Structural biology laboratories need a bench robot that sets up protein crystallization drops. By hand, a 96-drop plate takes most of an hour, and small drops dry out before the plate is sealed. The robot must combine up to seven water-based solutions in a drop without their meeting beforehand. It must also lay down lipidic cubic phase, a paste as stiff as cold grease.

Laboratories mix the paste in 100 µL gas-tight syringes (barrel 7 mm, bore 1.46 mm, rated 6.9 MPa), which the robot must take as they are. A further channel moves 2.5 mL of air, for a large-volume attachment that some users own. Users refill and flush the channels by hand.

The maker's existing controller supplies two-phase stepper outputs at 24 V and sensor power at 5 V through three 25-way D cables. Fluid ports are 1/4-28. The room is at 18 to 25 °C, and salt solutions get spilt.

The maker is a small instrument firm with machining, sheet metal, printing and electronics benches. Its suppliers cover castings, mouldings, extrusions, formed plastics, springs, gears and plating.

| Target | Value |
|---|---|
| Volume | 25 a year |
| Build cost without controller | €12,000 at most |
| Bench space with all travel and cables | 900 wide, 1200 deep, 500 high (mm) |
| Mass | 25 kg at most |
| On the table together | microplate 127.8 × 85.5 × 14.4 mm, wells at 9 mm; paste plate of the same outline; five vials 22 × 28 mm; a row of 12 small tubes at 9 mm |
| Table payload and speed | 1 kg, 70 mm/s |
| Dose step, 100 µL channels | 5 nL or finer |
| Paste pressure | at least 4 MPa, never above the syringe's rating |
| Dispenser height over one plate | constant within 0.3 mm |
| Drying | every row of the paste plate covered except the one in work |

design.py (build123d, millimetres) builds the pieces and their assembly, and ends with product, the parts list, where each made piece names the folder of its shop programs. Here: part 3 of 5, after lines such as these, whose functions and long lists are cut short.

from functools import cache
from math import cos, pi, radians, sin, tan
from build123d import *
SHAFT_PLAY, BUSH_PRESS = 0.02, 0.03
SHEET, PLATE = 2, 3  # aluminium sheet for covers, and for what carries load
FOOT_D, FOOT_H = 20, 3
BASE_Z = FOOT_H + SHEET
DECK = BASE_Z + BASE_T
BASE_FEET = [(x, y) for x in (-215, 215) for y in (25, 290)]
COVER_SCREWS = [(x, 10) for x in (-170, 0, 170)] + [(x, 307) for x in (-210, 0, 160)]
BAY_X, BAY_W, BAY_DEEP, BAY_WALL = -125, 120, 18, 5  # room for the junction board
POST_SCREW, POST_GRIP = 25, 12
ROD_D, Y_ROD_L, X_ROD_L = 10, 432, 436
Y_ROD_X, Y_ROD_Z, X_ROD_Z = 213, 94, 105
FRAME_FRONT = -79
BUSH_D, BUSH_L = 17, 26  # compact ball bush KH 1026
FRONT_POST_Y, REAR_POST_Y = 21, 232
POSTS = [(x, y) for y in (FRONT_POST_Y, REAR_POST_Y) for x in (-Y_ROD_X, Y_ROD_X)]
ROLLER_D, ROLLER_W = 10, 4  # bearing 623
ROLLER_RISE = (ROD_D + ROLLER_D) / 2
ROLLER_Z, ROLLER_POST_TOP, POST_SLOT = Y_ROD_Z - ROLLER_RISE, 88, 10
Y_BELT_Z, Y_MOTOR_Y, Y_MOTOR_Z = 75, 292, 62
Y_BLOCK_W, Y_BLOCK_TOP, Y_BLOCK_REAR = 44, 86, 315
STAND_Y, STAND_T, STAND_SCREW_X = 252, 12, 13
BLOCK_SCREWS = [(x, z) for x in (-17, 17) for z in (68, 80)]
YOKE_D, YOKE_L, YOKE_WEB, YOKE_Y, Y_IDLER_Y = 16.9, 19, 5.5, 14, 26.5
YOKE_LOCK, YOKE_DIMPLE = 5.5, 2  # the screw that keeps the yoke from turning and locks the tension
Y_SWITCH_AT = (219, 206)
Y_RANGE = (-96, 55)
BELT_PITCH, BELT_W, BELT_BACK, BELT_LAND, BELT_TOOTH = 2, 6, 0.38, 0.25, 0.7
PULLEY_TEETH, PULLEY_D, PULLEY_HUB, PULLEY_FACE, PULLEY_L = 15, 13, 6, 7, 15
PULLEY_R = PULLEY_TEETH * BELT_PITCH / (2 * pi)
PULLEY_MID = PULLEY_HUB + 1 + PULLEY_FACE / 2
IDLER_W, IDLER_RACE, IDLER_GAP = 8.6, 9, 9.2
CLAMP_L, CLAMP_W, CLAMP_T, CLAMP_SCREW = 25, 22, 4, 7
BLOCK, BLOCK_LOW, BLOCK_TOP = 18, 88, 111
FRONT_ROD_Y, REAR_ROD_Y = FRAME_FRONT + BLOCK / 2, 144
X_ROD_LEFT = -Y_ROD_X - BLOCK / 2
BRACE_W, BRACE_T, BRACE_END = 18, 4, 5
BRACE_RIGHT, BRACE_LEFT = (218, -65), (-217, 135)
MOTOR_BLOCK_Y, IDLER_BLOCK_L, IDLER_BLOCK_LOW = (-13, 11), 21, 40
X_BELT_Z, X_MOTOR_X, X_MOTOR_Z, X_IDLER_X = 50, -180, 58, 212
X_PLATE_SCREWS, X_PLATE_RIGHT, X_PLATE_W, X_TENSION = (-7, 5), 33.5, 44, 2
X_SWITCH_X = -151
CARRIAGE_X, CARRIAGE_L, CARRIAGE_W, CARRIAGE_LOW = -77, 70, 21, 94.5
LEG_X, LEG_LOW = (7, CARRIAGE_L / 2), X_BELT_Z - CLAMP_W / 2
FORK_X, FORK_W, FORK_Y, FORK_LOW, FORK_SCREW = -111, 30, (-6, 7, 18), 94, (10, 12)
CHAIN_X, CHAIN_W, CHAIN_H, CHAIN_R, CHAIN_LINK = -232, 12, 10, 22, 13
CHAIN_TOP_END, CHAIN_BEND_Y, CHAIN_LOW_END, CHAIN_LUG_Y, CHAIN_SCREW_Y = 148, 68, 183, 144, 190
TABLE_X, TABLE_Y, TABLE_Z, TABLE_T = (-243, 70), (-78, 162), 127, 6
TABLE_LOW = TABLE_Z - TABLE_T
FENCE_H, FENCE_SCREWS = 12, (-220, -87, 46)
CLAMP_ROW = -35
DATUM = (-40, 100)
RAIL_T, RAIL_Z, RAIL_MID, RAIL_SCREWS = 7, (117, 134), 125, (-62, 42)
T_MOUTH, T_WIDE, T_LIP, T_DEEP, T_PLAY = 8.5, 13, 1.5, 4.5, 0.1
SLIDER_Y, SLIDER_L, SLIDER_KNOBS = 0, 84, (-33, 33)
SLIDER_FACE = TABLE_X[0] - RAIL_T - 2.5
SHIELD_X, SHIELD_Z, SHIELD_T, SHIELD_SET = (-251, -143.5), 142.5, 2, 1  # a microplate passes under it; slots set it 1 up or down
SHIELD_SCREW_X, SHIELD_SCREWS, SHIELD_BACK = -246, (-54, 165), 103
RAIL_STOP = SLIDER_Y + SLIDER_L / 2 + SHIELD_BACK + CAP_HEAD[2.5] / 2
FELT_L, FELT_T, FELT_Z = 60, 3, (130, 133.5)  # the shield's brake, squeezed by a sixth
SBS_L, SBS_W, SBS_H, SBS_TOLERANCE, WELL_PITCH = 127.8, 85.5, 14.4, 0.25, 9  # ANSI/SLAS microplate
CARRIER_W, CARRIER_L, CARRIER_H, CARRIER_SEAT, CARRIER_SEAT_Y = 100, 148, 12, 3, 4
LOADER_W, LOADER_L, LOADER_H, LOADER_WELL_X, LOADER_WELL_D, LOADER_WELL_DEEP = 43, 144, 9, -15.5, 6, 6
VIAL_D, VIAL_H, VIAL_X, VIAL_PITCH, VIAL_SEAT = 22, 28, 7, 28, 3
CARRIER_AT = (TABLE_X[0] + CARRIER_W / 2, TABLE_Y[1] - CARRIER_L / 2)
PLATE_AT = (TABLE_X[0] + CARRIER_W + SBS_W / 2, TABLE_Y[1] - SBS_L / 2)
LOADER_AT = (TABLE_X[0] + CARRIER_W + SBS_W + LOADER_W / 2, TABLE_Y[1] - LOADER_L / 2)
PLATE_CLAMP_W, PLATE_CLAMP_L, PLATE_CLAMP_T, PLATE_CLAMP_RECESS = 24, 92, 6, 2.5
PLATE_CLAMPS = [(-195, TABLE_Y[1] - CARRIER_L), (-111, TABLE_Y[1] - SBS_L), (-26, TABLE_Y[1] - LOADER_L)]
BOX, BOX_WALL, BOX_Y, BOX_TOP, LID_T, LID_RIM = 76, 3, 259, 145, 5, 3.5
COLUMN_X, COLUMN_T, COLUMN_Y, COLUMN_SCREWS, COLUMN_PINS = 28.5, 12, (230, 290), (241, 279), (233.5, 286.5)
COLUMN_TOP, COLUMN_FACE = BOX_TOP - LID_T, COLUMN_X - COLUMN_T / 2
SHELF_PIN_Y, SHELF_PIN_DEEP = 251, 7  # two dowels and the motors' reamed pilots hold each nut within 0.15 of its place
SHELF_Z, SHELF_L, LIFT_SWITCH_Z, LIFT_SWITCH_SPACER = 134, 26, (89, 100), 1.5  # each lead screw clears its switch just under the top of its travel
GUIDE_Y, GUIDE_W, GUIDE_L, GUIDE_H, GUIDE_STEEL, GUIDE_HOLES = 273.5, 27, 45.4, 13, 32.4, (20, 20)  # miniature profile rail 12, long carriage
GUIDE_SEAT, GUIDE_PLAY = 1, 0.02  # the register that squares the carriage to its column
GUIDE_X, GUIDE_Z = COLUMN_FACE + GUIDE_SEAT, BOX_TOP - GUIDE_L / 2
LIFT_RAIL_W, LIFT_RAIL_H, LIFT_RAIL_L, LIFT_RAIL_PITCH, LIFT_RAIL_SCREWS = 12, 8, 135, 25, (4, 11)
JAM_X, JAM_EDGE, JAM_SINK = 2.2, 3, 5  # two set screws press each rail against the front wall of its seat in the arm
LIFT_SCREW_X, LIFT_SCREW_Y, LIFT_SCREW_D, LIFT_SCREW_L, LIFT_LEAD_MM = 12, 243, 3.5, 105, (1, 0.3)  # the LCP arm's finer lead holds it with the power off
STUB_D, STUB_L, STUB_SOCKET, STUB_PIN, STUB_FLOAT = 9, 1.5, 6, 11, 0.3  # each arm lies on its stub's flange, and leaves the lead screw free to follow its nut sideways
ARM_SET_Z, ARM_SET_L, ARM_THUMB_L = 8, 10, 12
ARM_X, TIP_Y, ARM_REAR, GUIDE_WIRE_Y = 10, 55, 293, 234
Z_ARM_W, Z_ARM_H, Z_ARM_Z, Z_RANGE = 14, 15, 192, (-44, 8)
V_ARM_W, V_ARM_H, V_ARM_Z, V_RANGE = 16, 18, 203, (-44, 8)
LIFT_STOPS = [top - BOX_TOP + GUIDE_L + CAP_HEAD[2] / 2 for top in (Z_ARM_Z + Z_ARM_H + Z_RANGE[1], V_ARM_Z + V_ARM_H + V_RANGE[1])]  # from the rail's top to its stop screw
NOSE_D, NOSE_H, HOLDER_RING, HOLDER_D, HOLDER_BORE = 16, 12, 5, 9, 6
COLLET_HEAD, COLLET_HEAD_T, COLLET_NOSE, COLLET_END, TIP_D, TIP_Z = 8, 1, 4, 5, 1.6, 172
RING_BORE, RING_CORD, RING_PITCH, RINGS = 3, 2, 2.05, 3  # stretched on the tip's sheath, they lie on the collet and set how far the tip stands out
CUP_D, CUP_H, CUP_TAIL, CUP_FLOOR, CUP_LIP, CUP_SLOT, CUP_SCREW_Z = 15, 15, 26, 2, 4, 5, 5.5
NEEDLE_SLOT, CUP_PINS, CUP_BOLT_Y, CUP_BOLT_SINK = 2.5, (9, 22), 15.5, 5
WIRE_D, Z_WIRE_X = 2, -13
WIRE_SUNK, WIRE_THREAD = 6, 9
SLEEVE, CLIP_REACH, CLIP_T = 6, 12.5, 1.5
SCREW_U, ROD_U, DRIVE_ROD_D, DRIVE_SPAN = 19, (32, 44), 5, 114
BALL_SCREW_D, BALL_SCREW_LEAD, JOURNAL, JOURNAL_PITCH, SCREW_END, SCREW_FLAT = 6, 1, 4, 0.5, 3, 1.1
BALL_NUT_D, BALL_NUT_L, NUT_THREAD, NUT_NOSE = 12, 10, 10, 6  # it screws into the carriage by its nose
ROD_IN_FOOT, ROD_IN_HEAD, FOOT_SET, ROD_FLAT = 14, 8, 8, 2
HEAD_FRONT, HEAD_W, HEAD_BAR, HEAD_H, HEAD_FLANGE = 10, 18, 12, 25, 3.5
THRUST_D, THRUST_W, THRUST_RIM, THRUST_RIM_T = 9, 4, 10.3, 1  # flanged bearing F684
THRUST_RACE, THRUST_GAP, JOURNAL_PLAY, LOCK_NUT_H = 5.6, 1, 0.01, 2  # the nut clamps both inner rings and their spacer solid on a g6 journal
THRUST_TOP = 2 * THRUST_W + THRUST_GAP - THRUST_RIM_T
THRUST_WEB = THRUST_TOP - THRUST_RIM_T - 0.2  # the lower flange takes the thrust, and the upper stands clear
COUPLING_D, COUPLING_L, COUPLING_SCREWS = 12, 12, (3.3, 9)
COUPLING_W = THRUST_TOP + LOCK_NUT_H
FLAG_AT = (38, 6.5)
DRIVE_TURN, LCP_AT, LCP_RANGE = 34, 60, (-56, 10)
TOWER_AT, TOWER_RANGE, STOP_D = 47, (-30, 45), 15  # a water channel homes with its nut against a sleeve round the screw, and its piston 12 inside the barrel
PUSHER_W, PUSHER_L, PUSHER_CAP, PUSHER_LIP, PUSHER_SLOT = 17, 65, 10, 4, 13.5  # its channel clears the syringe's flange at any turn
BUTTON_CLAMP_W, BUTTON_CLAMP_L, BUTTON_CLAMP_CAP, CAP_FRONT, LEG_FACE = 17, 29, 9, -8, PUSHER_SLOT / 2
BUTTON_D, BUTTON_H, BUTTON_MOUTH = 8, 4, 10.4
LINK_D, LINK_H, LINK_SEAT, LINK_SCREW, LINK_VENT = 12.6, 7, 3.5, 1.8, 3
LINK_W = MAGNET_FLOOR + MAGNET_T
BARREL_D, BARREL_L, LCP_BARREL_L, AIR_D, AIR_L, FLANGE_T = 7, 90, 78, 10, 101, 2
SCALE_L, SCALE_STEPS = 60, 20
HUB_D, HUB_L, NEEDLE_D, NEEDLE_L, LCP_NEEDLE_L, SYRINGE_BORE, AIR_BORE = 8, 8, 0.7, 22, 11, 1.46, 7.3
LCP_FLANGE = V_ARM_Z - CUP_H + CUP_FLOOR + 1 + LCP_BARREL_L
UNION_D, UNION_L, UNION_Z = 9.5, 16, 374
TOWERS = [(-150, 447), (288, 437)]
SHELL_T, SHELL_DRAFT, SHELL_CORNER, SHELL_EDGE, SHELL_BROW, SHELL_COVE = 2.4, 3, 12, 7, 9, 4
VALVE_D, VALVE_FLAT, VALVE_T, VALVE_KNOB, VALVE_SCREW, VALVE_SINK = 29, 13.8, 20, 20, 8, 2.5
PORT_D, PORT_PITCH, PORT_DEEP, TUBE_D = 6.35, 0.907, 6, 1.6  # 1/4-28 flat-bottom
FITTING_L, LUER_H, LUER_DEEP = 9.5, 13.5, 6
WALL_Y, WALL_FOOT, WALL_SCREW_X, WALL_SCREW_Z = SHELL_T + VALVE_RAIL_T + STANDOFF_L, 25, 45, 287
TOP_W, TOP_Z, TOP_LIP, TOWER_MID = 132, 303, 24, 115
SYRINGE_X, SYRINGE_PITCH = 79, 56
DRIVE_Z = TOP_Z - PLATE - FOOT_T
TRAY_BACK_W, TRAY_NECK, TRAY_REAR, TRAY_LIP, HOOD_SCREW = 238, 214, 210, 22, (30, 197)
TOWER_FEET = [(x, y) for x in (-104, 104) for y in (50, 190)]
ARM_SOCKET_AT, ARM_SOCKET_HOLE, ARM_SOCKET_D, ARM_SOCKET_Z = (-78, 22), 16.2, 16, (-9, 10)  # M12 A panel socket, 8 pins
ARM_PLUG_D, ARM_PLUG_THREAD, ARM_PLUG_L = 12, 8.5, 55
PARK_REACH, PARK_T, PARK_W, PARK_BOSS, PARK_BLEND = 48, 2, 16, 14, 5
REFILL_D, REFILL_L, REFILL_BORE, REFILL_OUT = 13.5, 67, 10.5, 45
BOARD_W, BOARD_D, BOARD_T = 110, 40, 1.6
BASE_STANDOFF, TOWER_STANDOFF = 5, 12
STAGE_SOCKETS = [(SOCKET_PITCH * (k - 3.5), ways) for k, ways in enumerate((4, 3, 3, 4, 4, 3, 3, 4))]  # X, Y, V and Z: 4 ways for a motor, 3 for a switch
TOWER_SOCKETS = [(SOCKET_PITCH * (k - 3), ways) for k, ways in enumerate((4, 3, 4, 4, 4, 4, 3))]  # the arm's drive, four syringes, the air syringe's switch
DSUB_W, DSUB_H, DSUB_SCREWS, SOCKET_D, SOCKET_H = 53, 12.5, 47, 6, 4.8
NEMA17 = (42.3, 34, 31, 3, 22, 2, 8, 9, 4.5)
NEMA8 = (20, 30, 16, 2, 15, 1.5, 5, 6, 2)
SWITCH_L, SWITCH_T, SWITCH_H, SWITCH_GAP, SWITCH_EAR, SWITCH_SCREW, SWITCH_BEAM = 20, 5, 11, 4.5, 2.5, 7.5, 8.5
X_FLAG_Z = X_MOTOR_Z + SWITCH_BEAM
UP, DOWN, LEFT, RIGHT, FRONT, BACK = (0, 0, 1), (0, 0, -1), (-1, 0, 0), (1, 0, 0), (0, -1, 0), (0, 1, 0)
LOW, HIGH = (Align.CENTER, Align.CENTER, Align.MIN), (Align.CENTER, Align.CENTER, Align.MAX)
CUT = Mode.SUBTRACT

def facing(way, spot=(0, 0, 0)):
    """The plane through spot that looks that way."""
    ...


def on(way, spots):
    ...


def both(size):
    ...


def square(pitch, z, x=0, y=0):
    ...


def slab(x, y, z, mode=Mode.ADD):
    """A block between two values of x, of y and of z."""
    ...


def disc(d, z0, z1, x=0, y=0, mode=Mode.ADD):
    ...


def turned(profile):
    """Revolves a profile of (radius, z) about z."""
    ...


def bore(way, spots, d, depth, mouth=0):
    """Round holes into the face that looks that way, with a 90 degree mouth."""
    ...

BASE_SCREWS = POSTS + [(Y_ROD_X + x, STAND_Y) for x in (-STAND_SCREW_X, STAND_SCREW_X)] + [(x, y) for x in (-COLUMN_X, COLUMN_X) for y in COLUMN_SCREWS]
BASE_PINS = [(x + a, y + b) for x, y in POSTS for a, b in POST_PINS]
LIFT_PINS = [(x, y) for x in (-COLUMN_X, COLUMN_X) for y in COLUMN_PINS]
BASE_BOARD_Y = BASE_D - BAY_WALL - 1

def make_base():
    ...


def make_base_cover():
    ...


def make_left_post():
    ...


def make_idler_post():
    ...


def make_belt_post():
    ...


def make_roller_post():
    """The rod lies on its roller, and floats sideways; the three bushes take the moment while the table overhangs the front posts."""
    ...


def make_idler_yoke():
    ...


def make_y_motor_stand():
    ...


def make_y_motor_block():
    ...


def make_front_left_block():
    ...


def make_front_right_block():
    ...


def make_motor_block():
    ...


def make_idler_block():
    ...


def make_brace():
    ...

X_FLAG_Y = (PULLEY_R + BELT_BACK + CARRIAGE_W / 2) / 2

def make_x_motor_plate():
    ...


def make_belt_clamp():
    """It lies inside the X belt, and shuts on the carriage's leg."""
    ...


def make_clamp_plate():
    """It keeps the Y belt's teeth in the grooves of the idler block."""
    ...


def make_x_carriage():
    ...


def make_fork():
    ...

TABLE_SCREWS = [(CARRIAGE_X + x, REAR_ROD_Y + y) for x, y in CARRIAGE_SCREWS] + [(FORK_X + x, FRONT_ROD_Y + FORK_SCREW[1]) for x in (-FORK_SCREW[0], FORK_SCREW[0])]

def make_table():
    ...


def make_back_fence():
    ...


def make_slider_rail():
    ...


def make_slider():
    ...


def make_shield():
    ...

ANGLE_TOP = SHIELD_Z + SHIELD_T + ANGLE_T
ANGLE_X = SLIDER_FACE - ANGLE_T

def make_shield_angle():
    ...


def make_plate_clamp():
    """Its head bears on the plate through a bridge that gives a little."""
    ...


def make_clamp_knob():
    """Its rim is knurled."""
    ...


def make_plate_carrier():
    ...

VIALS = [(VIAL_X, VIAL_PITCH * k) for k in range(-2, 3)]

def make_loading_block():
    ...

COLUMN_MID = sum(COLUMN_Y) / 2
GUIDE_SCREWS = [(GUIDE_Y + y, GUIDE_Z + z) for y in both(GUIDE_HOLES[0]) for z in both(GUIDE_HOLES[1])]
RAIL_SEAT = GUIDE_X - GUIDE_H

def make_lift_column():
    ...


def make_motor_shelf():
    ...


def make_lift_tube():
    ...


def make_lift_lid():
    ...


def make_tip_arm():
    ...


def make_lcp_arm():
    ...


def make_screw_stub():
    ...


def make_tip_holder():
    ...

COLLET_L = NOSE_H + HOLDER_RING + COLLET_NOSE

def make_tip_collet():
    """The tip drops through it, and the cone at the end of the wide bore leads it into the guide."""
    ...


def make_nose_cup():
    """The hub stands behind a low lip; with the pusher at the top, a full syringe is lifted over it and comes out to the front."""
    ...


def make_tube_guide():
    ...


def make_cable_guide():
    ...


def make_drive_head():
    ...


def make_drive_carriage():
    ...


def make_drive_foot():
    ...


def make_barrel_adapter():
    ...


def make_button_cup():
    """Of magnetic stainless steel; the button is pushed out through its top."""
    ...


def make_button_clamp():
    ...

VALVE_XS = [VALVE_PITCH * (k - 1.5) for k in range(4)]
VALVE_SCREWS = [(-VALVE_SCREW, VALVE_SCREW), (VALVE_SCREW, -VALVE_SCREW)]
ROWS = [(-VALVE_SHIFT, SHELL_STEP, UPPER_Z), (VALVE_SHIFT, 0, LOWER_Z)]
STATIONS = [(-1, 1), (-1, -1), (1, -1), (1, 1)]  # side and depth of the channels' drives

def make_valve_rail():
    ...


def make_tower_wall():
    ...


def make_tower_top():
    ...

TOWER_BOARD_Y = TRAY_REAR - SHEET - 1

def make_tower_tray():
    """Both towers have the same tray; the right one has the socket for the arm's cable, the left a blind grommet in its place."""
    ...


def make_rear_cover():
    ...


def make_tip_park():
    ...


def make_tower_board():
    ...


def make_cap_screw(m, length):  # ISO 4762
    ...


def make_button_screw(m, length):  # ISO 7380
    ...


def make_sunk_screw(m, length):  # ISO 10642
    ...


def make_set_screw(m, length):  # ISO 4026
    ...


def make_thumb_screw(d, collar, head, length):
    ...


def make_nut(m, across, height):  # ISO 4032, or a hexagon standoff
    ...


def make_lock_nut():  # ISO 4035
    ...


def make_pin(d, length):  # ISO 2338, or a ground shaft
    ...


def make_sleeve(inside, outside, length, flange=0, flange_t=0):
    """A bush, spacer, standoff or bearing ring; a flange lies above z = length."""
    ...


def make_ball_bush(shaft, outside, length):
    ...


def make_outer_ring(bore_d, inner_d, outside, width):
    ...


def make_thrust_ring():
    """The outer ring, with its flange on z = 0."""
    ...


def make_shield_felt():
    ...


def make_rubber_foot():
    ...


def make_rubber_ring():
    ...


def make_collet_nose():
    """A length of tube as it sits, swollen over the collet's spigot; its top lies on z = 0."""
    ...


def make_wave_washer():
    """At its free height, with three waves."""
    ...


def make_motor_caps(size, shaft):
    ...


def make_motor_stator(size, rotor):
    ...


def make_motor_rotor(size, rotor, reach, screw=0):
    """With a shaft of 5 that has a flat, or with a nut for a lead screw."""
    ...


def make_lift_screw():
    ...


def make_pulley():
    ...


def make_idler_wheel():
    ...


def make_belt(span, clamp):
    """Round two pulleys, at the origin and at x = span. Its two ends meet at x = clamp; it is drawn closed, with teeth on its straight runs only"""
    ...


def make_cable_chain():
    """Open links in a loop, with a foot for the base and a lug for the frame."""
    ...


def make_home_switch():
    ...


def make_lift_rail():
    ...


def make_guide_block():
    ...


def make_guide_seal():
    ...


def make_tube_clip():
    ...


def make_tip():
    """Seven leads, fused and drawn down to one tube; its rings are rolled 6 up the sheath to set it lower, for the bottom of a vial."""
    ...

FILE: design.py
def make_ball_screw():
    """Its shoulder and lock nut clamp the thrust bearings' inner rings, which slide onto its journal, and its far end floats; the ball track is drawn as rings"""
    r, shoulder, end = BALL_SCREW_D / 2, DRIVE_SPAN - THRUST_RIM_T, DRIVE_SPAN + COUPLING_W
    track = [(r - cut, z + rise) for z in range(4, DRIVE_SPAN - 4, 2 * BALL_SCREW_LEAD) for cut, rise in ((0, 0), (0.4, 0.6), (0, 1.2))]
    with BuildPart() as screw:
        turned([(0, 1.5), (r, 1.5), *track, (r, shoulder), (0, shoulder)])
        disc(JOURNAL - SHAFT_PLAY, -4, 3)
        disc(JOURNAL - JOURNAL_PLAY, shoulder, DRIVE_SPAN + THRUST_WEB)
        disc(JOURNAL, DRIVE_SPAN + THRUST_WEB, end + 0.3)
        disc(SCREW_END, end, end + 6)
        slab((-SCREW_END, -SCREW_FLAT), both(SCREW_END), (end + 1, end + 6), CUT)
    return screw.part


def make_ball_nut():
    """Its shoulder lies on z = 0, with the threaded nose under it."""
    with BuildPart() as nut:
        disc(BALL_NUT_D, 0, BALL_NUT_L)
        slab(both(2 * BALL_NUT_D), both(BALL_NUT_D - 1), (0, BALL_NUT_L), Mode.INTERSECT)  # for a spanner
        disc(NUT_THREAD, -NUT_NOSE, 0)
        disc(BALL_SCREW_D + 0.04, -NUT_NOSE, BALL_NUT_L, mode=CUT)
    return nut.part


def make_drive_rod():
    """The foot's set screw stands in its notch."""
    notch = ROD_IN_FOOT - FOOT_SET
    with BuildPart() as rod:
        add(make_pin(DRIVE_ROD_D - SHAFT_PLAY, ROD_IN_FOOT + DRIVE_SPAN + ROD_IN_HEAD))
        slab(both(DRIVE_ROD_D), (-DRIVE_ROD_D, -ROD_FLAT), (notch - 1.55, notch + 1.55), CUT)
    return rod.part


def make_coupling():
    with BuildPart() as coupling:
        turned([(SCREW_END / 2, 0.5), (COUPLING_D / 2, 0.5), (COUPLING_D / 2, COUPLING_L), (2.5, COUPLING_L), (2.5, COUPLING_L / 2 + 0.3), (SCREW_END / 2, COUPLING_L / 2 + 0.3)])
        bore(LEFT, [(-COUPLING_D / 2, 0, w) for w in COUPLING_SCREWS], 3, COUPLING_D / 2 - 1)
    return coupling.part


@cache
def make_barrel(d, length, inside):
    """Its flange lies under z = 0, its nose points up."""
    with BuildPart() as barrel:
        disc(d + 5.5, -FLANGE_T, 0)
        slab(both(d + 2), both(20), (-FLANGE_T, 0), Mode.INTERSECT)
        disc(d, 0, length)
        disc(inside, -FLANGE_T, length, mode=CUT)
        for k in range(SCALE_STEPS + 1):  # the scale
            z = length - HUB_L - k * SCALE_L / SCALE_STEPS
            slab((-d, (0.15 if k % 2 else 0.35) - d / 2), both(d), (z - 0.3, z), CUT)
    return barrel.part


@cache
def make_needle(d, length):
    with BuildPart() as needle:
        turned([(d / 2, 1 - HUB_L), (d / 2 + 0.5, 1 - HUB_L), (d / 2 + 0.5, 0.5), (d / 2, 1), (NEEDLE_D / 2, 1), (NEEDLE_D / 2, 1 + length), (0.15, 1 + length), (0.15, 0), (d / 2, 0)])
    return needle.part


@cache
def make_plunger(d, length):
    """From the back of its button upward."""
    with BuildPart() as plunger:
        disc(BUTTON_D, 0, BUTTON_H)
        disc(d - 0.02, 0, length)
    return plunger.part


def make_union():
    ribs = [(UNION_D / 2 - cut, z + rise) for z in (3, 6, 9, 12) for cut, rise in ((0, 0), (0.5, 0.5), (0, 1))]
    with BuildPart() as union:
        turned([(NEEDLE_D / 2, 0), (UNION_D / 2, 0), *ribs, (UNION_D / 2, UNION_L), (PORT_D / 2, UNION_L), (PORT_D / 2, UNION_L - PORT_DEEP), (NEEDLE_D / 2, UNION_L - PORT_DEEP)])
    return union.part


def make_relief_union():
    """A union with a relief valve on its side, between the needle's end and the tube; the valve's ball and spring are left out."""
    branch = UNION_L - PORT_DEEP - 0.5
    with BuildPart() as relief_union:
        add(make_union())
        with Locations(facing(FRONT, (0, -4, branch)).location):
            Cylinder(4, 14, align=LOW)
        with Locations(facing(FRONT, (0, 0, branch)).location):
            Cylinder(0.3, 8, align=LOW, mode=CUT)
        bore(FRONT, [(0, -18, branch)], 3, 4)  # vent
    return relief_union.part


def make_fitting():
    with BuildPart() as fitting:
        with BuildSketch(Plane.XY.offset(3)):
            Circle(4.3)
            with PolarLocations(4.6, 8):
                Circle(0.8, mode=CUT)
        extrude(amount=FITTING_L - 3)
        disc(PORT_D, -PORT_DEEP, 3)
        disc(TUBE_D + 0.1, -PORT_DEEP, FITTING_L, mode=CUT)
    return fitting.part


PORTS = [LEFT, BACK, FRONT]  # left, top and bottom once the valve is on its tower
PLUG_D, PLUG_FLOOR = 9, 3


def make_valve_body():
    with BuildPart() as body:
        disc(VALVE_D, 0, VALVE_T)
        fillet(body.edges().filter_by(GeomType.CIRCLE).sort_by(Axis.Z)[-1], 1)
        for way in PORTS:
            mouth = [Vector(way) * VALVE_FLAT + (0, 0, VALVE_T / 2)]
            with Locations(*on(way, mouth)):  # a flat for each port
                Box(VALVE_D, VALVE_D, VALVE_D, align=LOW, mode=CUT)
            bore(way, mouth, PORT_D, PORT_DEEP)
            bore(way, mouth, 1.2, VALVE_FLAT)
        disc(PLUG_D, PLUG_FLOOR, VALVE_T, mode=CUT)
        bore(UP, [(x, y, VALVE_T) for x, y in VALVE_SCREWS], 4.8, VALVE_SINK)
        bore(UP, [(x, y, VALVE_T) for x, y in VALVE_SCREWS], 2.7, VALVE_T)
    return body.part


def make_valve_key():
    """Plug and knob; the T in its face follows the passage."""
    top = VALVE_T + VALVE_KNOB
    with BuildPart() as key:
        turned([(0, PLUG_FLOOR), (PLUG_D / 2, PLUG_FLOOR), (PLUG_D / 2, VALVE_T + 0.3), (8.9, VALVE_T + 0.3), (8.9, VALVE_T + 4), (7.5, top - 0.5), (7, top), (0, top)])
        bore(LEFT, [(-PLUG_D / 2, 0, VALVE_T / 2)], 1.2, PLUG_D)
        bore(FRONT, [(0, -PLUG_D / 2, VALVE_T / 2)], 1.2, PLUG_D / 2)
        slab(both(13), (-0.3, 1.3), (top - 0.5, top), CUT)
        slab(both(1.6), (-6.4, 0), (top - 0.5, top), CUT)
    return key.part


LUER_TIP = [(0.6, -LUER_DEEP), (1.97, -LUER_DEEP), (2.15, 0), (2.33, 3)]  # 6% Luer taper


def make_luer_port():
    with BuildPart() as port:
        turned([(0.6, -PORT_DEEP), (PORT_D / 2, -PORT_DEEP), (PORT_D / 2, 5), (2.9, 5.5), (2.9, LUER_H - 1.2), (3.9, LUER_H - 1.2), (3.9, LUER_H), (2.15, LUER_H), (1.97, LUER_H - LUER_DEEP), (0.6, LUER_H - LUER_DEEP)])
    return port.part


def luer_barrel(d, length, inside, flange):
    with BuildPart() as barrel:
        turned([*LUER_TIP, (d / 2 - 1, 3.5), (d / 2, 4.5), (d / 2, 3 + length), (inside / 2, 3 + length), (inside / 2, 5.5), (0.6, 5)])
        with BuildSketch(Plane.XY.offset(1 + length)):
            SlotOverall(flange, d + 1.5)
            Circle(inside / 2, mode=CUT)
        extrude(amount=2)
        for k in range(11):  # the scale
            slab(both(3 if k % 2 else 6), (-d, 0.3 - d / 2 + 0.5 * (k % 2 == 0)), (8 + 4.5 * k, 8.4 + 4.5 * k), CUT)
    return barrel.part


def make_refill_barrel():
    return luer_barrel(REFILL_D, REFILL_L, REFILL_BORE, 19)


def make_refill_plunger():
    top, r = 3 + REFILL_L + REFILL_OUT, REFILL_BORE / 2
    with BuildPart() as plunger:
        turned([(0, 42), (r, 42), (r, top - 13), (r - 1, top - 11), (r - 1, top - 3), (7.5, top - 2), (7.5, top), (0, top)])
    return plunger.part


def make_plastic_barrel():
    return luer_barrel(15, 65, 13, 26)


def make_plastic_plunger():
    with BuildPart() as plunger:
        disc(13, 5.5, 10)
        slab(both(11), both(1.2), (10, 82))
        slab(both(1.2), both(11), (10, 82))
        disc(16, 82, 83.5)
    return plunger.part


def make_microplate():
    with BuildPart() as plate:
        with BuildSketch():
            RectangleRounded(SBS_W, SBS_L, 1.5)
        extrude(amount=2.4)
        with BuildSketch() as top:
            Rectangle(SBS_W - 3, SBS_L - 3)
            chamfer(top.vertices().group_by(Axis.X)[-1], 6)
        extrude(amount=SBS_H)
        with BuildSketch(Plane.XY.offset(SBS_H)):
            with GridLocations(WELL_PITCH, WELL_PITCH, 8, 12):
                Circle(3.5)
        extrude(amount=-10, mode=CUT)
    return plate.part


def make_sandwich_glass():
    with BuildPart() as glass:
        with BuildSketch():
            RectangleRounded(SBS_W, SBS_L, 3.2)
        extrude(amount=1)
    return glass.part


def make_sandwich_spacer():
    with BuildPart() as spacer:
        with BuildSketch():
            Rectangle(73, 116)
            with GridLocations(WELL_PITCH, WELL_PITCH, 8, 12):
                Circle(2.5, mode=CUT)
        extrude(amount=0.2)
    return spacer.part


def make_vial():
    r, neck = VIAL_D / 2, VIAL_H - 8
    with BuildPart() as vial:
        turned([(0, 0), (r - 1, 0), (r, 1), (r, neck - 2), (r - 2, neck + 1), (r - 2, VIAL_H - 3), (r - 0.7, VIAL_H - 2.4), (r - 0.7, VIAL_H - 0.6), (r - 1.3, VIAL_H),
                (r - 3.2, VIAL_H), (r - 3.2, neck + 0.5), (r - 1.2, neck - 2.5), (r - 1.2, 1.5), (0, 1.5)])
    return vial.part


def d_connector(width, height, pins):
    """25-way, right-angled; its flange stands at the board's edge."""
    with BuildPart() as connector:
        slab(both(DSUB_W), (-12.5, 0), (0, 2.5))
        slab(both(DSUB_W), (-3, 0.8), (0, DSUB_H))
        slab(both(38), (-12, 0), (0, 9.5))
        with BuildSketch(Plane.XZ.offset(-0.8)) as mouth:
            with Locations((0, DSUB_H / 2)):
                Trapezoid(width, height, 80, rotation=180)
            fillet(mouth.vertices(), 2.5)
            if pins:
                offset(amount=-0.5, mode=CUT)
        extrude(amount=-6)
        bore(BACK, [(x, 0.8, DSUB_H / 2) for x in both(DSUB_SCREWS)], 2.8, 3.8)
    return connector.part


def make_d_plug():
    return d_connector(39.8, 9, True)


def make_d_socket():
    return d_connector(38.4, 7.9, False)


@cache
def make_socket(ways):
    """2 mm pitch, its mouth toward -y."""
    with BuildPart() as socket:
        slab(both(2 * ways + 1.9), (0, SOCKET_D), (0, SOCKET_H))
        slab(both(2 * ways + 0.5), (0, 4.5), (0.6, 4), CUT)
        slab(both(2), (0, 4.5), (3, SOCKET_H), CUT)  # key
    return socket.part


@cache
def make_plug(ways):
    with BuildPart() as plug:
        slab(both(2 * ways + 0.55), (-2.5, 4.5), (0.6, 4))  # 0.05 wider than its socket
        slab(both(1.9), (-2.5, 4.5), (3, 4.6))
    return plug.part


# ================================================================ Assembly
def grub(way, spot, radius, length=4):
    """The place of a screw whose tip bears on a shaft about spot."""
    return facing(way, Vector(spot) + Vector(way) * (radius + length)).location


if __name__ == "__main__":
    FLIP, HALF_TURN = Rot(180, 0, 0), Rot(0, 0, 180)
    rod_r, pulley_grub = (ROD_D - SHAFT_PLAY) / 2, Pos(0, 0, PULLEY_HUB / 2) * grub(LEFT, (0, 0, 0), 2)
    switch_screws = [Pos(x, 0, SWITCH_EAR) for x in (-SWITCH_SCREW, SWITCH_SCREW)]

    # ---- Stage
    bush_posts = [POSTS[0], POSTS[1], POSTS[3]]
    motors = [Pos(Y_ROD_X, Y_MOTOR_Y, Y_MOTOR_Z), Pos(X_MOTOR_X, REAR_ROD_Y, X_MOTOR_Z) * FLIP]
    pulleys = [Pos(Y_ROD_X, Y_MOTOR_Y, Y_BELT_Z - PULLEY_MID), Pos(X_MOTOR_X, REAR_ROD_Y, X_BELT_Z - PULLEY_MID)]
    idlers = [Pos(Y_ROD_X, Y_IDLER_Y, Y_BELT_Z), Pos(X_IDLER_X, REAR_ROD_Y, X_BELT_Z)]
    rollers = on(RIGHT, [(-Y_ROD_X, REAR_POST_Y, ROLLER_Z)]) + on(FRONT, [(FORK_X, FRONT_ROD_Y, X_ROD_Z + ROLLER_RISE)])
    belt_back, x_clamp = PULLEY_R + BELT_BACK, CARRIAGE_X + sum(LEG_X) / 2
    belt_clamps = on(RIGHT, [(Y_ROD_X + belt_back, REAR_ROD_Y, Y_BELT_Z)]) + on(FRONT, [(x_clamp, REAR_ROD_Y + belt_back, X_BELT_Z)])
    corners = [(x, y) for y in (FRONT_ROD_Y, REAR_ROD_Y) for x in (-Y_ROD_X, Y_ROD_X)]
    x_rod_grubs = [(FRONT, -Y_ROD_X, FRONT_ROD_Y), (FRONT, Y_ROD_X - 2, FRONT_ROD_Y), (BACK, -Y_ROD_X, REAR_ROD_Y), (FRONT, Y_ROD_X - 2, REAR_ROD_Y)]
    brace_way = Vector(BRACE_RIGHT) - Vector(BRACE_LEFT)
    chain_top = DECK + CHAIN_H / 2 + 2 * CHAIN_R
    knob_z = TABLE_Z + PLATE_CLAMP_T - PLATE_CLAMP_RECESS
    sandwich = Pos(CARRIER_AT[0], CARRIER_AT[1] + CARRIER_SEAT_Y, TABLE_Z + CARRIER_H - CARRIER_SEAT)

    # ---- Lift: the tip arm's side first
    SIDES = (-1, 1)
    sides = [Pos(0, GUIDE_Y) * HALF_TURN, Pos(0, GUIDE_Y)]
    arm_low, arm_top = (Z_ARM_Z, V_ARM_Z), (Z_ARM_Z + Z_ARM_H, V_ARM_Z + V_ARM_H)
    guides = [side * Pos(RAIL_SEAT, 0, GUIDE_Z) for side in sides]
    rails = [side * Pos(RAIL_SEAT, 0, top) for side, top in zip(sides, arm_top)]
    jams = [(side * (RAIL_SEAT + JAM_X), GUIDE_Y, z) for side, low, top in zip(SIDES, arm_low, arm_top) for z in (low + JAM_EDGE, top - JAM_EDGE)]
    lift_motors = [Pos(side * LIFT_SCREW_X, LIFT_SCREW_Y, SHELF_Z) for side in SIDES]
    stubs = [Pos(side * LIFT_SCREW_X, LIFT_SCREW_Y, low) for side, low in zip(SIDES, arm_low)]
    wires = [Pos(x, GUIDE_WIRE_Y, top) for x, top in zip((Z_WIRE_X, ARM_X), arm_top)]
    clips = [Pos(-ARM_X, ARM_REAR, Z_ARM_Z + Z_ARM_H / 2) * Rot(0, 180, 0), Pos(ARM_X, ARM_REAR, V_ARM_Z + V_ARM_H / 2)]
    collet_z = Z_ARM_Z + NOSE_H + HOLDER_RING

    # ---- Towers, and the nine drives: seven water channels, the air channel, the LCP syringe
    towers = [Pos(x, y) for x, y in TOWERS]
    tower_drives = [tower * Pos(side * SYRINGE_X, TOWER_MID + depth * SYRINGE_PITCH / 2, DRIVE_Z) * (FLIP if side < 0 else Rot(0, 180, 0)) for tower in towers for side, depth in STATIONS]
    lcp_drive = Pos(ARM_X, TIP_Y, V_ARM_Z + V_ARM_H) * Rot(0, 0, 90 - DRIVE_TURN)
    drives = tower_drives + [lcp_drive]
    slides = [drive * Pos(0, 0, TOWER_AT) for drive in tower_drives] + [lcp_drive * Pos(0, 0, LCP_AT)]
    heads = [drive * Pos(0, 0, DRIVE_SPAN) for drive in drives]
    drive_motors = [head * Pos(SCREW_U, 0, HEAD_H) * FLIP for head in heads]
    thrusts = [head * place for head in heads for place in (Pos(SCREW_U, 0, -THRUST_RIM_T), Pos(SCREW_U, 0, THRUST_TOP) * FLIP)]
    thrust_gaps = [place * Pos(0, 0, THRUST_W) for place in thrusts[::2]]
    caps = [BUTTON_CLAMP_L - BUTTON_CLAMP_CAP] * 8 + [PUSHER_L - PUSHER_CAP]
    links = [slide * Pos(0, 0, cap + LINK_W) for slide, cap in zip(slides, caps)]
    buttons = [link * Pos(0, 0, LINK_SEAT) * FLIP for link in links]
    barrels = [drive * FLIP for drive in tower_drives] + [lcp_drive * Pos(0, 0, LCP_FLANGE - V_ARM_Z - V_ARM_H) * FLIP]
    unions = [barrel * Pos(0, 0, UNION_Z - DRIVE_Z) for barrel in barrels[:7]]
    relief = barrels[7] * Pos(0, 0, UNION_Z - DRIVE_Z)

    cup = Pos(ARM_X, TIP_Y, V_ARM_Z - CUP_H)
    switches = ([Pos(*Y_SWITCH_AT, DECK), Pos(X_SWITCH_X, REAR_ROD_Y + X_FLAG_Y, X_MOTOR_Z) * Rot(0, 0, 90)]
                + [facing((-side, 0, 0), (side * (COLUMN_FACE - LIFT_SWITCH_SPACER), LIFT_SCREW_Y, z)).location for side, z in zip(SIDES, LIFT_SWITCH_Z)]
                + [head * Pos(*FLAG_AT) * FLIP for head in heads[7:]])

    PARKED = [(0, 1, 0), (1, 0, 3)]  # tower, row and place of the valves that hold a tip park

    def valve(tower, row, place):
        shift, back, z = ROWS[row]
        return towers[tower] * facing(FRONT, (shift + VALVE_XS[place], back - PARK_T * ((tower, row, place) in PARKED), z)).location

    def port(valve_place, way):
        return valve_place * facing(way, Vector(way) * VALVE_FLAT + (0, 0, VALVE_T / 2)).location

    upper, lower = [valve(k // 4, 0, k % 4) for k in range(8)], [valve(k // 4, 1, k % 4) for k in range(7)]
    valves = upper + lower
    refills = [port(place, BACK) * Pos(0, 0, LUER_H) for place in upper]
    fittings = [[union * Pos(0, 0, UNION_L), port(a, LEFT), port(a, FRONT), port(b, LEFT), port(b, FRONT)] for union, a, b in zip(unions, upper, lower)]
    valve_rails = [tower * facing(FRONT, (shift, back + SHELL_T, z)).location for tower in towers for shift, back, z in ROWS]
    walls = [tower * Pos(0, TOWER_MID) * turn * Pos(0, WALL_Y - TOWER_MID, BASE_Z) for tower in towers for turn in (Rot(), HALF_TURN)]
    tray_holes = [tower * facing(BACK, (ARM_SOCKET_AT[0], TRAY_REAR, ARM_SOCKET_AT[1])).location for tower in towers]
    arm_socket = tray_holes[1] * Pos(0, 0, -SHEET)
    arm_plug = arm_socket * Pos(0, 0, ARM_SOCKET_Z[1] - ARM_PLUG_THREAD)

    # ---- Junction boards: in the base, and in each tower
    floors = [Pos(BAY_X, BASE_BOARD_Y, FOOT_H)] + [tower * Pos(0, TOWER_BOARD_Y, FOOT_H) for tower in towers]
    boards = [floor * Pos(0, 0, high + BOARD_T) for floor, high in zip(floors, (BASE_STANDOFF, TOWER_STANDOFF, TOWER_STANDOFF))]
    sockets = {ways: [boards[0] * Pos(x, 1 - BOARD_D) for x, w in STAGE_SOCKETS if w == ways]
               + [board * Pos(x, 1 - BOARD_D, SOCKET_D) * Rot(-90, 0, 0) for board in boards[1:] for x, w in TOWER_SOCKETS if w == ways] for ways in (4, 3)}
    plugs = {4: sockets[4][:4] + sockets[4][5:], 3: sockets[3][:4] + sockets[3][6:]}

    rubber_foot, dowel, grub_screw, short_grub = make_rubber_foot(), make_pin(3, 10), make_set_screw(3, 4), make_set_screw(3, 3)
    pulley, idler_wheel, home_switch = make_pulley(), make_idler_wheel(), make_home_switch()
    plate_clamp, clamp_knob, vial, rubber_ring = make_plate_clamp(), make_clamp_knob(), make_vial(), make_rubber_ring()
    lift_column, guide_block, guide_seal, lift_rail = make_lift_column(), make_guide_block(), make_guide_seal(), make_lift_rail()
    screw_stub, lift_screw, tube_clip = make_screw_stub(), make_lift_screw(), make_tube_clip()
    drive_head, drive_carriage, drive_foot, barrel_adapter = make_drive_head(), make_drive_carriage(), make_drive_foot(), make_barrel_adapter()
    button_clamp, ball_screw, coupling, union = make_button_clamp(), make_ball_screw(), make_coupling(), make_union()
    roller_ring, thrust_ring = make_outer_ring(3, 5.2, ROLLER_D, ROLLER_W), make_thrust_ring()
    ball_nut, lock_nut, drive_rod, wave_washer, button_cup = make_ball_nut(), make_lock_nut(), make_drive_rod(), make_wave_washer(), make_button_cup()
    tower_tray, tower_wall, tower_top, rear_cover, valve_rail = make_tower_tray(), make_tower_wall(), make_tower_top(), make_rear_cover(), make_valve_rail()
    valve_body, valve_key, luer_port, fitting, tip_park = make_valve_body(), make_valve_key(), make_luer_port(), make_fitting(), make_tip_park()
    refill_barrel, refill_plunger, tower_board, d_plug = make_refill_barrel(), make_refill_plunger(), make_tower_board(), make_d_plug()

    assembly = Compound(children=[
        Location((0, 0, DECK)) * make_base(),  # Base-1
        Location((0, 0, FOOT_H)) * make_base_cover(),  # Base cover-1
        *[place * make_button_screw(3, 8) for place in on(DOWN, [(x, y, FOOT_H) for x, y in COVER_SCREWS])],  # Cover screw
        *[Pos(x, y, FOOT_H) * rubber_foot for x, y in BASE_FEET + [(a + x, b + y) for a, b in TOWERS for x, y in TOWER_FEET]],  # Rubber foot
        *[place * make_cap_screw(6, POST_SCREW) for place in on(DOWN, [(x, y, DECK - POST_GRIP) for x, y in BASE_SCREWS])],  # Base screw
        *[Pos(x, y, DECK - 5) * dowel for x, y in BASE_PINS],  # Post dowel
        *[Pos(x, y, DECK - 5) * dowel for x, y in LIFT_PINS],  # Column dowel
        Location((*POSTS[0], DECK)) * make_left_post(),  # Left post-1
        Location((*POSTS[1], DECK)) * make_idler_post(),  # Idler post-1
        Location((*POSTS[2], DECK)) * make_roller_post(),  # Roller post-1
        Location((*POSTS[3], DECK)) * make_belt_post(),  # Belt post-1
        *[place * make_ball_bush(ROD_D, BUSH_D + BUSH_PRESS, BUSH_L) for place in on(BACK, [(x, y - BUSH_L / 2, Y_ROD_Z) for x, y in bush_posts])],  # Y bush
        *[grub(UP, (x, y, Y_ROD_Z), (BUSH_D + BUSH_PRESS) / 2, 6) * make_set_screw(3, 6) for x, y in bush_posts],  # Bush set screw
        *[place * Pos(0, 0, -ROLLER_W / 2) * make_sleeve(3, 5.2, ROLLER_W) for place in rollers],  # Roller inner ring
        *[place * Pos(0, 0, -ROLLER_W / 2) * roller_ring for place in rollers],  # Roller
        rollers[0] * Pos(0, 0, -10) * make_pin(3, 20),  # Roller pin-1
        facing(BACK, (Y_ROD_X, YOKE_Y, Y_BELT_Z)).location * make_idler_yoke(),  # Idler yoke-1
        facing(FRONT, (Y_ROD_X, FRONT_POST_Y - BUSH_L / 2, Y_BELT_Z)).location * make_cap_screw(3, 10),  # Tension screw-1
        grub(FRONT, (Y_ROD_X, YOKE_Y + YOKE_DIMPLE, Y_BELT_Z - YOKE_LOCK), 0, 8) * make_set_screw(3, 8),  # Yoke lock screw-1
        *[place * idler_wheel for place in idlers],  # Idler
        *[place * Pos(0, 0, -IDLER_GAP / 2) * make_sleeve(3, 4.3, IDLER_RACE) for place in idlers],  # Idler race
        idlers[0] * Pos(0, 0, -8) * make_pin(3, 16),  # Y idler pin-1
        idlers[1] * Pos(0, 0, -10) * make_pin(3, 20),  # X idler pin-1
        Location((Y_ROD_X, STAND_Y, DECK)) * make_y_motor_stand(),  # Y motor stand-1
        motors[0] * make_y_motor_block(),  # Y motor block-1
        *[place * make_cap_screw(3, 20) for place in on(FRONT, [(Y_ROD_X + x, STAND_Y - STAND_T / 2, z) for x, z in BLOCK_SCREWS])],  # Stand screw
        *[place * make_motor_caps(NEMA17, 5) for place in motors],  # Stage motor case
        *[place * make_motor_stator(NEMA17, 22) for place in motors],  # Stage stator
        *[place * make_motor_rotor(NEMA17, 22, 18) for place in motors],  # Stage rotor
        *[Pos(spot) * make_cap_screw(3, 25) for spot in square(NEMA17[2], Y_BLOCK_TOP - 3, Y_ROD_X, Y_MOTOR_Y)],  # Y motor screw
        *[place * pulley for place in pulleys],  # Pulley
        *[place * pulley_grub * grub_screw for place in pulleys],  # Pulley set screw
        idlers[0] * Rot(0, 0, 90) * make_belt(Y_MOTOR_Y - Y_IDLER_Y, REAR_ROD_Y - Y_IDLER_Y),  # Y belt-1
        *[place * home_switch for place in switches],  # Home switch
        *[place * screw * make_cap_screw(2, 6) for place in switches for screw in switch_screws],  # Switch screw
        *[place * Pos(x, 0, -LIFT_SWITCH_SPACER) * make_sleeve(2.2, 4, LIFT_SWITCH_SPACER) for place in switches[2:4] for x in (-SWITCH_SCREW, SWITCH_SCREW)],  # Switch spacer

        *[place * make_pin(ROD_D - SHAFT_PLAY, Y_ROD_L) for place in on(BACK, [(x, FRAME_FRONT, Y_ROD_Z) for x in (-Y_ROD_X, Y_ROD_X)])],  # Y rod
        *[place * make_pin(ROD_D - SHAFT_PLAY, X_ROD_L) for place in on(RIGHT, [(X_ROD_LEFT, y, X_ROD_Z) for y in (FRONT_ROD_Y, REAR_ROD_Y)])],  # X rod
        Location((*corners[0], Y_ROD_Z)) * make_front_left_block(),  # Front left block-1
        Location((*corners[1], Y_ROD_Z)) * make_front_right_block(),  # Front right block-1
        Location((*corners[2], Y_ROD_Z)) * make_motor_block(),  # Motor block-1
        Location((*corners[3], Y_ROD_Z)) * make_idler_block(),  # Idler block-1
        *[grub(RIGHT if x > 0 else LEFT, (x, y, Y_ROD_Z), rod_r) * grub_screw for x, y in corners],  # Y rod set screw
        *[grub(way, (x, y, X_ROD_Z), rod_r) * grub_screw for way, x, y in x_rod_grubs],  # X rod set screw
        Plane(Vector(*BRACE_LEFT, BLOCK_TOP) + brace_way / 2, x_dir=brace_way, z_dir=UP).location * make_brace(),  # Brace-1
        *[Pos(x, y, BLOCK_TOP + BRACE_T) * make_sunk_screw(3, 10) for x, y in (BRACE_LEFT, BRACE_RIGHT)],  # Brace screw
        Location((X_MOTOR_X, REAR_ROD_Y, X_MOTOR_Z - PLATE)) * make_x_motor_plate(),  # X motor plate-1
        *[place * make_cap_screw(3, 10) for place in on(DOWN, [(-Y_ROD_X, REAR_ROD_Y + y, X_MOTOR_Z - PLATE) for y in X_PLATE_SCREWS])],  # Motor plate screw
        *[motors[1] * Pos(spot) * make_button_screw(3, 6) for spot in square(NEMA17[2], PLATE)],  # X motor screw
        Location((X_MOTOR_X, REAR_ROD_Y, X_BELT_Z)) * make_belt(X_IDLER_X - X_MOTOR_X, x_clamp - X_MOTOR_X),  # X belt-1
        belt_clamps[0] * make_clamp_plate(),  # Clamp plate-1
        belt_clamps[1] * make_belt_clamp(),  # Belt clamp-1
        *[place * Pos(0, y, thick) * make_button_screw(3, 8) for place, thick in zip(belt_clamps, (SHEET, CLAMP_T)) for y in (-CLAMP_SCREW, CLAMP_SCREW)],  # Belt clamp screw
        Location((Y_SWITCH_AT[0], Y_SWITCH_AT[1] - Y_RANGE[1], IDLER_BLOCK_LOW - 9)) * make_pin(2, 14),  # Y flag-1
        Location((CHAIN_X, 0, DECK)) * make_cable_chain(),  # Cable chain-1
        Location((CHAIN_X, CHAIN_SCREW_Y, DECK + 1.5)) * make_button_screw(3, 8),  # Chain screw-1
        facing(LEFT, (X_ROD_LEFT - 2, CHAIN_LUG_Y, chain_top)).location * make_button_screw(3, 8),  # Chain screw-2

        Location((CARRIAGE_X, REAR_ROD_Y, X_ROD_Z)) * make_x_carriage(),  # X carriage-1
        *[place * make_ball_bush(ROD_D, BUSH_D + BUSH_PRESS, BUSH_L) for place in on(RIGHT, [(CARRIAGE_X + x, REAR_ROD_Y, X_ROD_Z) for x in (-CARRIAGE_L / 2, CARRIAGE_L / 2 - BUSH_L)])],  # X bush
        facing(LEFT, (CARRIAGE_X + LEG_X[0] + 6, REAR_ROD_Y + X_FLAG_Y, X_FLAG_Z)).location * make_pin(2, 14),  # X flag-1
        Location((FORK_X, FRONT_ROD_Y, X_ROD_Z)) * make_fork(),  # Fork-1
        rollers[1] * Pos(0, 0, -FORK_Y[1]) * make_sleeve(3.2, 5, FORK_Y[1] - ROLLER_W / 2),  # Roller spacer-1
        rollers[1] * Pos(0, 0, ROLLER_W / 2) * make_button_screw(3, 16),  # Roller screw-1
        Location((0, 0, TABLE_Z)) * make_table(),  # Table-1
        *[Pos(x, y, TABLE_Z) * make_sunk_screw(3, 12) for x, y in TABLE_SCREWS],  # Table screw
        Location((*DATUM, TABLE_LOW)) * make_pin(2, TABLE_T),  # Datum pin-1
        facing(BACK, (0, TABLE_Y[1], TABLE_LOW)).location * make_back_fence(),  # Back fence-1
        *[place * make_sunk_screw(3, 8) for place in on(BACK, [(x, TABLE_Y[1] + PLATE, TABLE_Z - TABLE_T / 2) for x in FENCE_SCREWS])],  # Fence screw
        Location((TABLE_X[0], 0, RAIL_MID)) * make_slider_rail(),  # Slider rail-1
        *[place * make_sunk_screw(2.5, 8) for place in on(LEFT, [(TABLE_X[0] - RAIL_T + T_DEEP, y, TABLE_Z - TABLE_T / 2) for y in RAIL_SCREWS])],  # Slider rail screw
        facing(LEFT, (TABLE_X[0] - RAIL_T + T_DEEP, RAIL_STOP, TABLE_Z - TABLE_T / 2)).location * make_cap_screw(2.5, 8),  # Slider stop screw-1
        Location((SLIDER_FACE, SLIDER_Y, RAIL_MID), (0, -90, 0)) * make_slider(),  # Slider-1
        Location((ANGLE_X, 0, ANGLE_TOP)) * make_shield_angle(),  # Shield angle-1
        Location((SLIDER_FACE, SLIDER_Y, FELT_Z[0])) * make_shield_felt(),  # Shield felt-1
        Location((0, 0, SHIELD_Z)) * make_shield(),  # Shield-1
        *[Pos(SHIELD_SCREW_X, y, ANGLE_TOP) * make_button_screw(2.5, 6) for y in SHIELD_SCREWS],  # Shield screw
        *[Pos(SHIELD_SCREW_X, y, SHIELD_Z - 2) * make_nut(2.5, 5, 2) for y in SHIELD_SCREWS],  # Shield nut
        *[place * make_thumb_screw(12, 5, 6, 8) for place in on(LEFT, [(ANGLE_X, SLIDER_Y + y, RAIL_MID) for y in SLIDER_KNOBS])],  # Shield knob
        *[Pos(x, y, TABLE_Z) * plate_clamp for x, y in PLATE_CLAMPS],  # Plate clamp
        *[Pos(x, CLAMP_ROW, knob_z) * clamp_knob for x, _ in PLATE_CLAMPS],  # Clamp knob
        Location((*CARRIER_AT, TABLE_Z)) * make_plate_carrier(),  # Plate carrier-1
        sandwich * make_sandwich_glass(),  # Sandwich glass-1
        sandwich * Pos(0, 0, 1) * make_sandwich_spacer(),  # Sandwich spacer-1
        Location((*PLATE_AT, TABLE_Z)) * make_microplate(),  # Microplate-1
        Location((*LOADER_AT, TABLE_Z)) * make_loading_block(),  # Loading block-1
        *[Pos(*LOADER_AT, TABLE_Z + LOADER_H - VIAL_SEAT) * Pos(x, y) * vial for x, y in VIALS],  # Vial

        *[Pos(side * COLUMN_X, COLUMN_MID, DECK) * lift_column for side in SIDES],  # Lift column
        *[place * guide_block for place in guides],  # Guide block
        *[place * Pos(0, 0, z) * guide_seal for place in guides for z in (-GUIDE_L / 2, GUIDE_STEEL / 2)],  # Guide seal
        *[place * make_cap_screw(3, 10) for side in SIDES for place in on((side, 0, 0), [(side * (COLUMN_FACE + COLUMN_T - GUIDE_SEAT - 3), y, z) for y, z in GUIDE_SCREWS])],  # Guide screw
        *[place * lift_rail for place in rails],  # Lift rail
        *[rail * place * make_cap_screw(3, 8) for rail in rails for place in on(RIGHT, [(LIFT_RAIL_H - 4.5, 0, -z) for z in LIFT_RAIL_SCREWS])],  # Lift rail screw
        *[grub(BACK, jam, LIFT_RAIL_W / 2, 6) * make_set_screw(3, 6) for jam in jams],  # Rail jam screw
        *[rail * facing(RIGHT, (LIFT_RAIL_H, 0, -z)).location * make_cap_screw(2, 4) for rail, z in zip(rails, LIFT_STOPS)],  # Lift stop screw
        Location((0, LIFT_SCREW_Y, SHELF_Z)) * make_motor_shelf(),  # Motor shelf-1
        *[Pos(side * COLUMN_X, LIFT_SCREW_Y, SHELF_Z + PLATE) * make_button_screw(3, 8) for side in SIDES],  # Shelf screw
        *[Pos(side * COLUMN_X, SHELF_PIN_Y, SHELF_Z - SHELF_PIN_DEEP) * dowel for side in SIDES],  # Shelf dowel
        lift_motors[0] * make_motor_caps(NEMA8, LIFT_SCREW_D),  # Lift motor case-1
        lift_motors[1] * make_motor_caps(NEMA8, LIFT_SCREW_D),  # LCP lift motor case-1
        lift_motors[0] * make_motor_stator(NEMA8, 10),  # Lift stator-1
        lift_motors[1] * make_motor_stator(NEMA8, 10),  # LCP lift stator-1
        lift_motors[0] * make_motor_rotor(NEMA8, 10, 0, LIFT_SCREW_D + 0.04),  # Lift rotor-1
        lift_motors[1] * make_motor_rotor(NEMA8, 10, 0, LIFT_SCREW_D + 0.04),  # LCP lift rotor-1
        *[place * Pos(spot) * make_cap_screw(2, 5) for place in lift_motors for spot in square(NEMA8[2], PLATE)],  # Lift motor screw
        stubs[0] * Pos(0, 0, -STUB_L) * lift_screw,  # Lift screw-1
        stubs[1] * Pos(0, 0, -STUB_L) * lift_screw,  # LCP lift screw-1
        *[place * screw_stub for place in stubs],  # Screw stub
        Location((0, BOX_Y, DECK)) * make_lift_tube(),  # Lift tube-1
        Location((0, BOX_Y, BOX_TOP)) * make_lift_lid(),  # Lift lid-1
        *[Pos(side * COLUMN_X, GUIDE_Y, BOX_TOP) * make_sunk_screw(3, 10) for side in SIDES],  # Lid screw
        *[Pos(side * LIFT_SCREW_X, LIFT_SCREW_Y, COLUMN_TOP) * make_sleeve(4, 6 + BUSH_PRESS, LID_T, 8, 1) for side in SIDES],  # Lid bush

        Location((-ARM_X, TIP_Y, Z_ARM_Z)) * make_tip_arm(),  # Tip arm-1
        facing(LEFT, (-ARM_X - Z_ARM_W / 2, LIFT_SCREW_Y, Z_ARM_Z + ARM_SET_Z)).location * make_set_screw(3, ARM_SET_L),  # Stub set screw-1
        Location((-ARM_X, TIP_Y, Z_ARM_Z + NOSE_H)) * make_tip_holder(),  # Tip holder-1
        grub(FRONT, (-ARM_X, TIP_Y, Z_ARM_Z + NOSE_H / 2), (HOLDER_D - SHAFT_PLAY) / 2, 3) * short_grub,  # Holder set screw-1
        Location((-ARM_X, TIP_Y, collet_z)) * make_tip_collet(),  # Tip collet-1
        Location((-ARM_X, TIP_Y, collet_z - COLLET_L)) * make_collet_nose(),  # Collet nose-1
        *[Pos(-ARM_X, TIP_Y, collet_z + COLLET_HEAD_T + RING_CORD / 2 + k * RING_PITCH) * rubber_ring for k in range(RINGS)],  # Collet ring
        Location((-ARM_X, TIP_Y, TIP_Z)) * make_tip(),  # Tip-1
        wires[0] * Pos(0, 0, -WIRE_SUNK) * make_tube_guide(),  # Tube guide-1
        wires[1] * Pos(0, 0, -WIRE_SUNK) * make_cable_guide(),  # Cable guide-1
        *[place * make_nut(WIRE_D, 4, 1.6) for place in wires],  # Guide nut
        *[place * tube_clip for place in clips],  # Tube clip
        *[place * facing(BACK, (0, CLIP_T, 0)).location * make_button_screw(3, 8) for place in clips],  # Clip screw
        Location((ARM_X, TIP_Y, V_ARM_Z)) * make_lcp_arm(),  # LCP arm-1
        facing(RIGHT, (ARM_X + V_ARM_W / 2, LIFT_SCREW_Y, V_ARM_Z + ARM_SET_Z)).location * make_thumb_screw(10, 4, 5, ARM_THUMB_L),  # Arm thumb screw-1
        cup * make_nose_cup(),  # Nose cup-1
        *[cup * Pos(0, y, CUP_H - 6) * make_pin(2, 12) for y in CUP_PINS],  # Cup pin
        cup * Pos(0, CUP_BOLT_Y, CUP_BOLT_SINK) * FLIP * make_cap_screw(3, 16),  # Cup screw-1
        cup * Rot(0, 0, 90 - DRIVE_TURN) * grub(FRONT, (0, 0, CUP_SCREW_Z), HUB_D / 2, 5) * make_thumb_screw(10, 0, 5, 5),  # Nose thumb screw-1

        *[place * drive_head for place in heads],  # Drive head
        *[place * make_sleeve(JOURNAL, THRUST_RACE, THRUST_W) for place in thrusts],  # Thrust inner ring
        *[place * thrust_ring for place in thrusts],  # Thrust outer ring
        *[place * make_sleeve(JOURNAL + 0.1, THRUST_RACE - 0.1, THRUST_GAP) for place in thrust_gaps],  # Bearing spacer
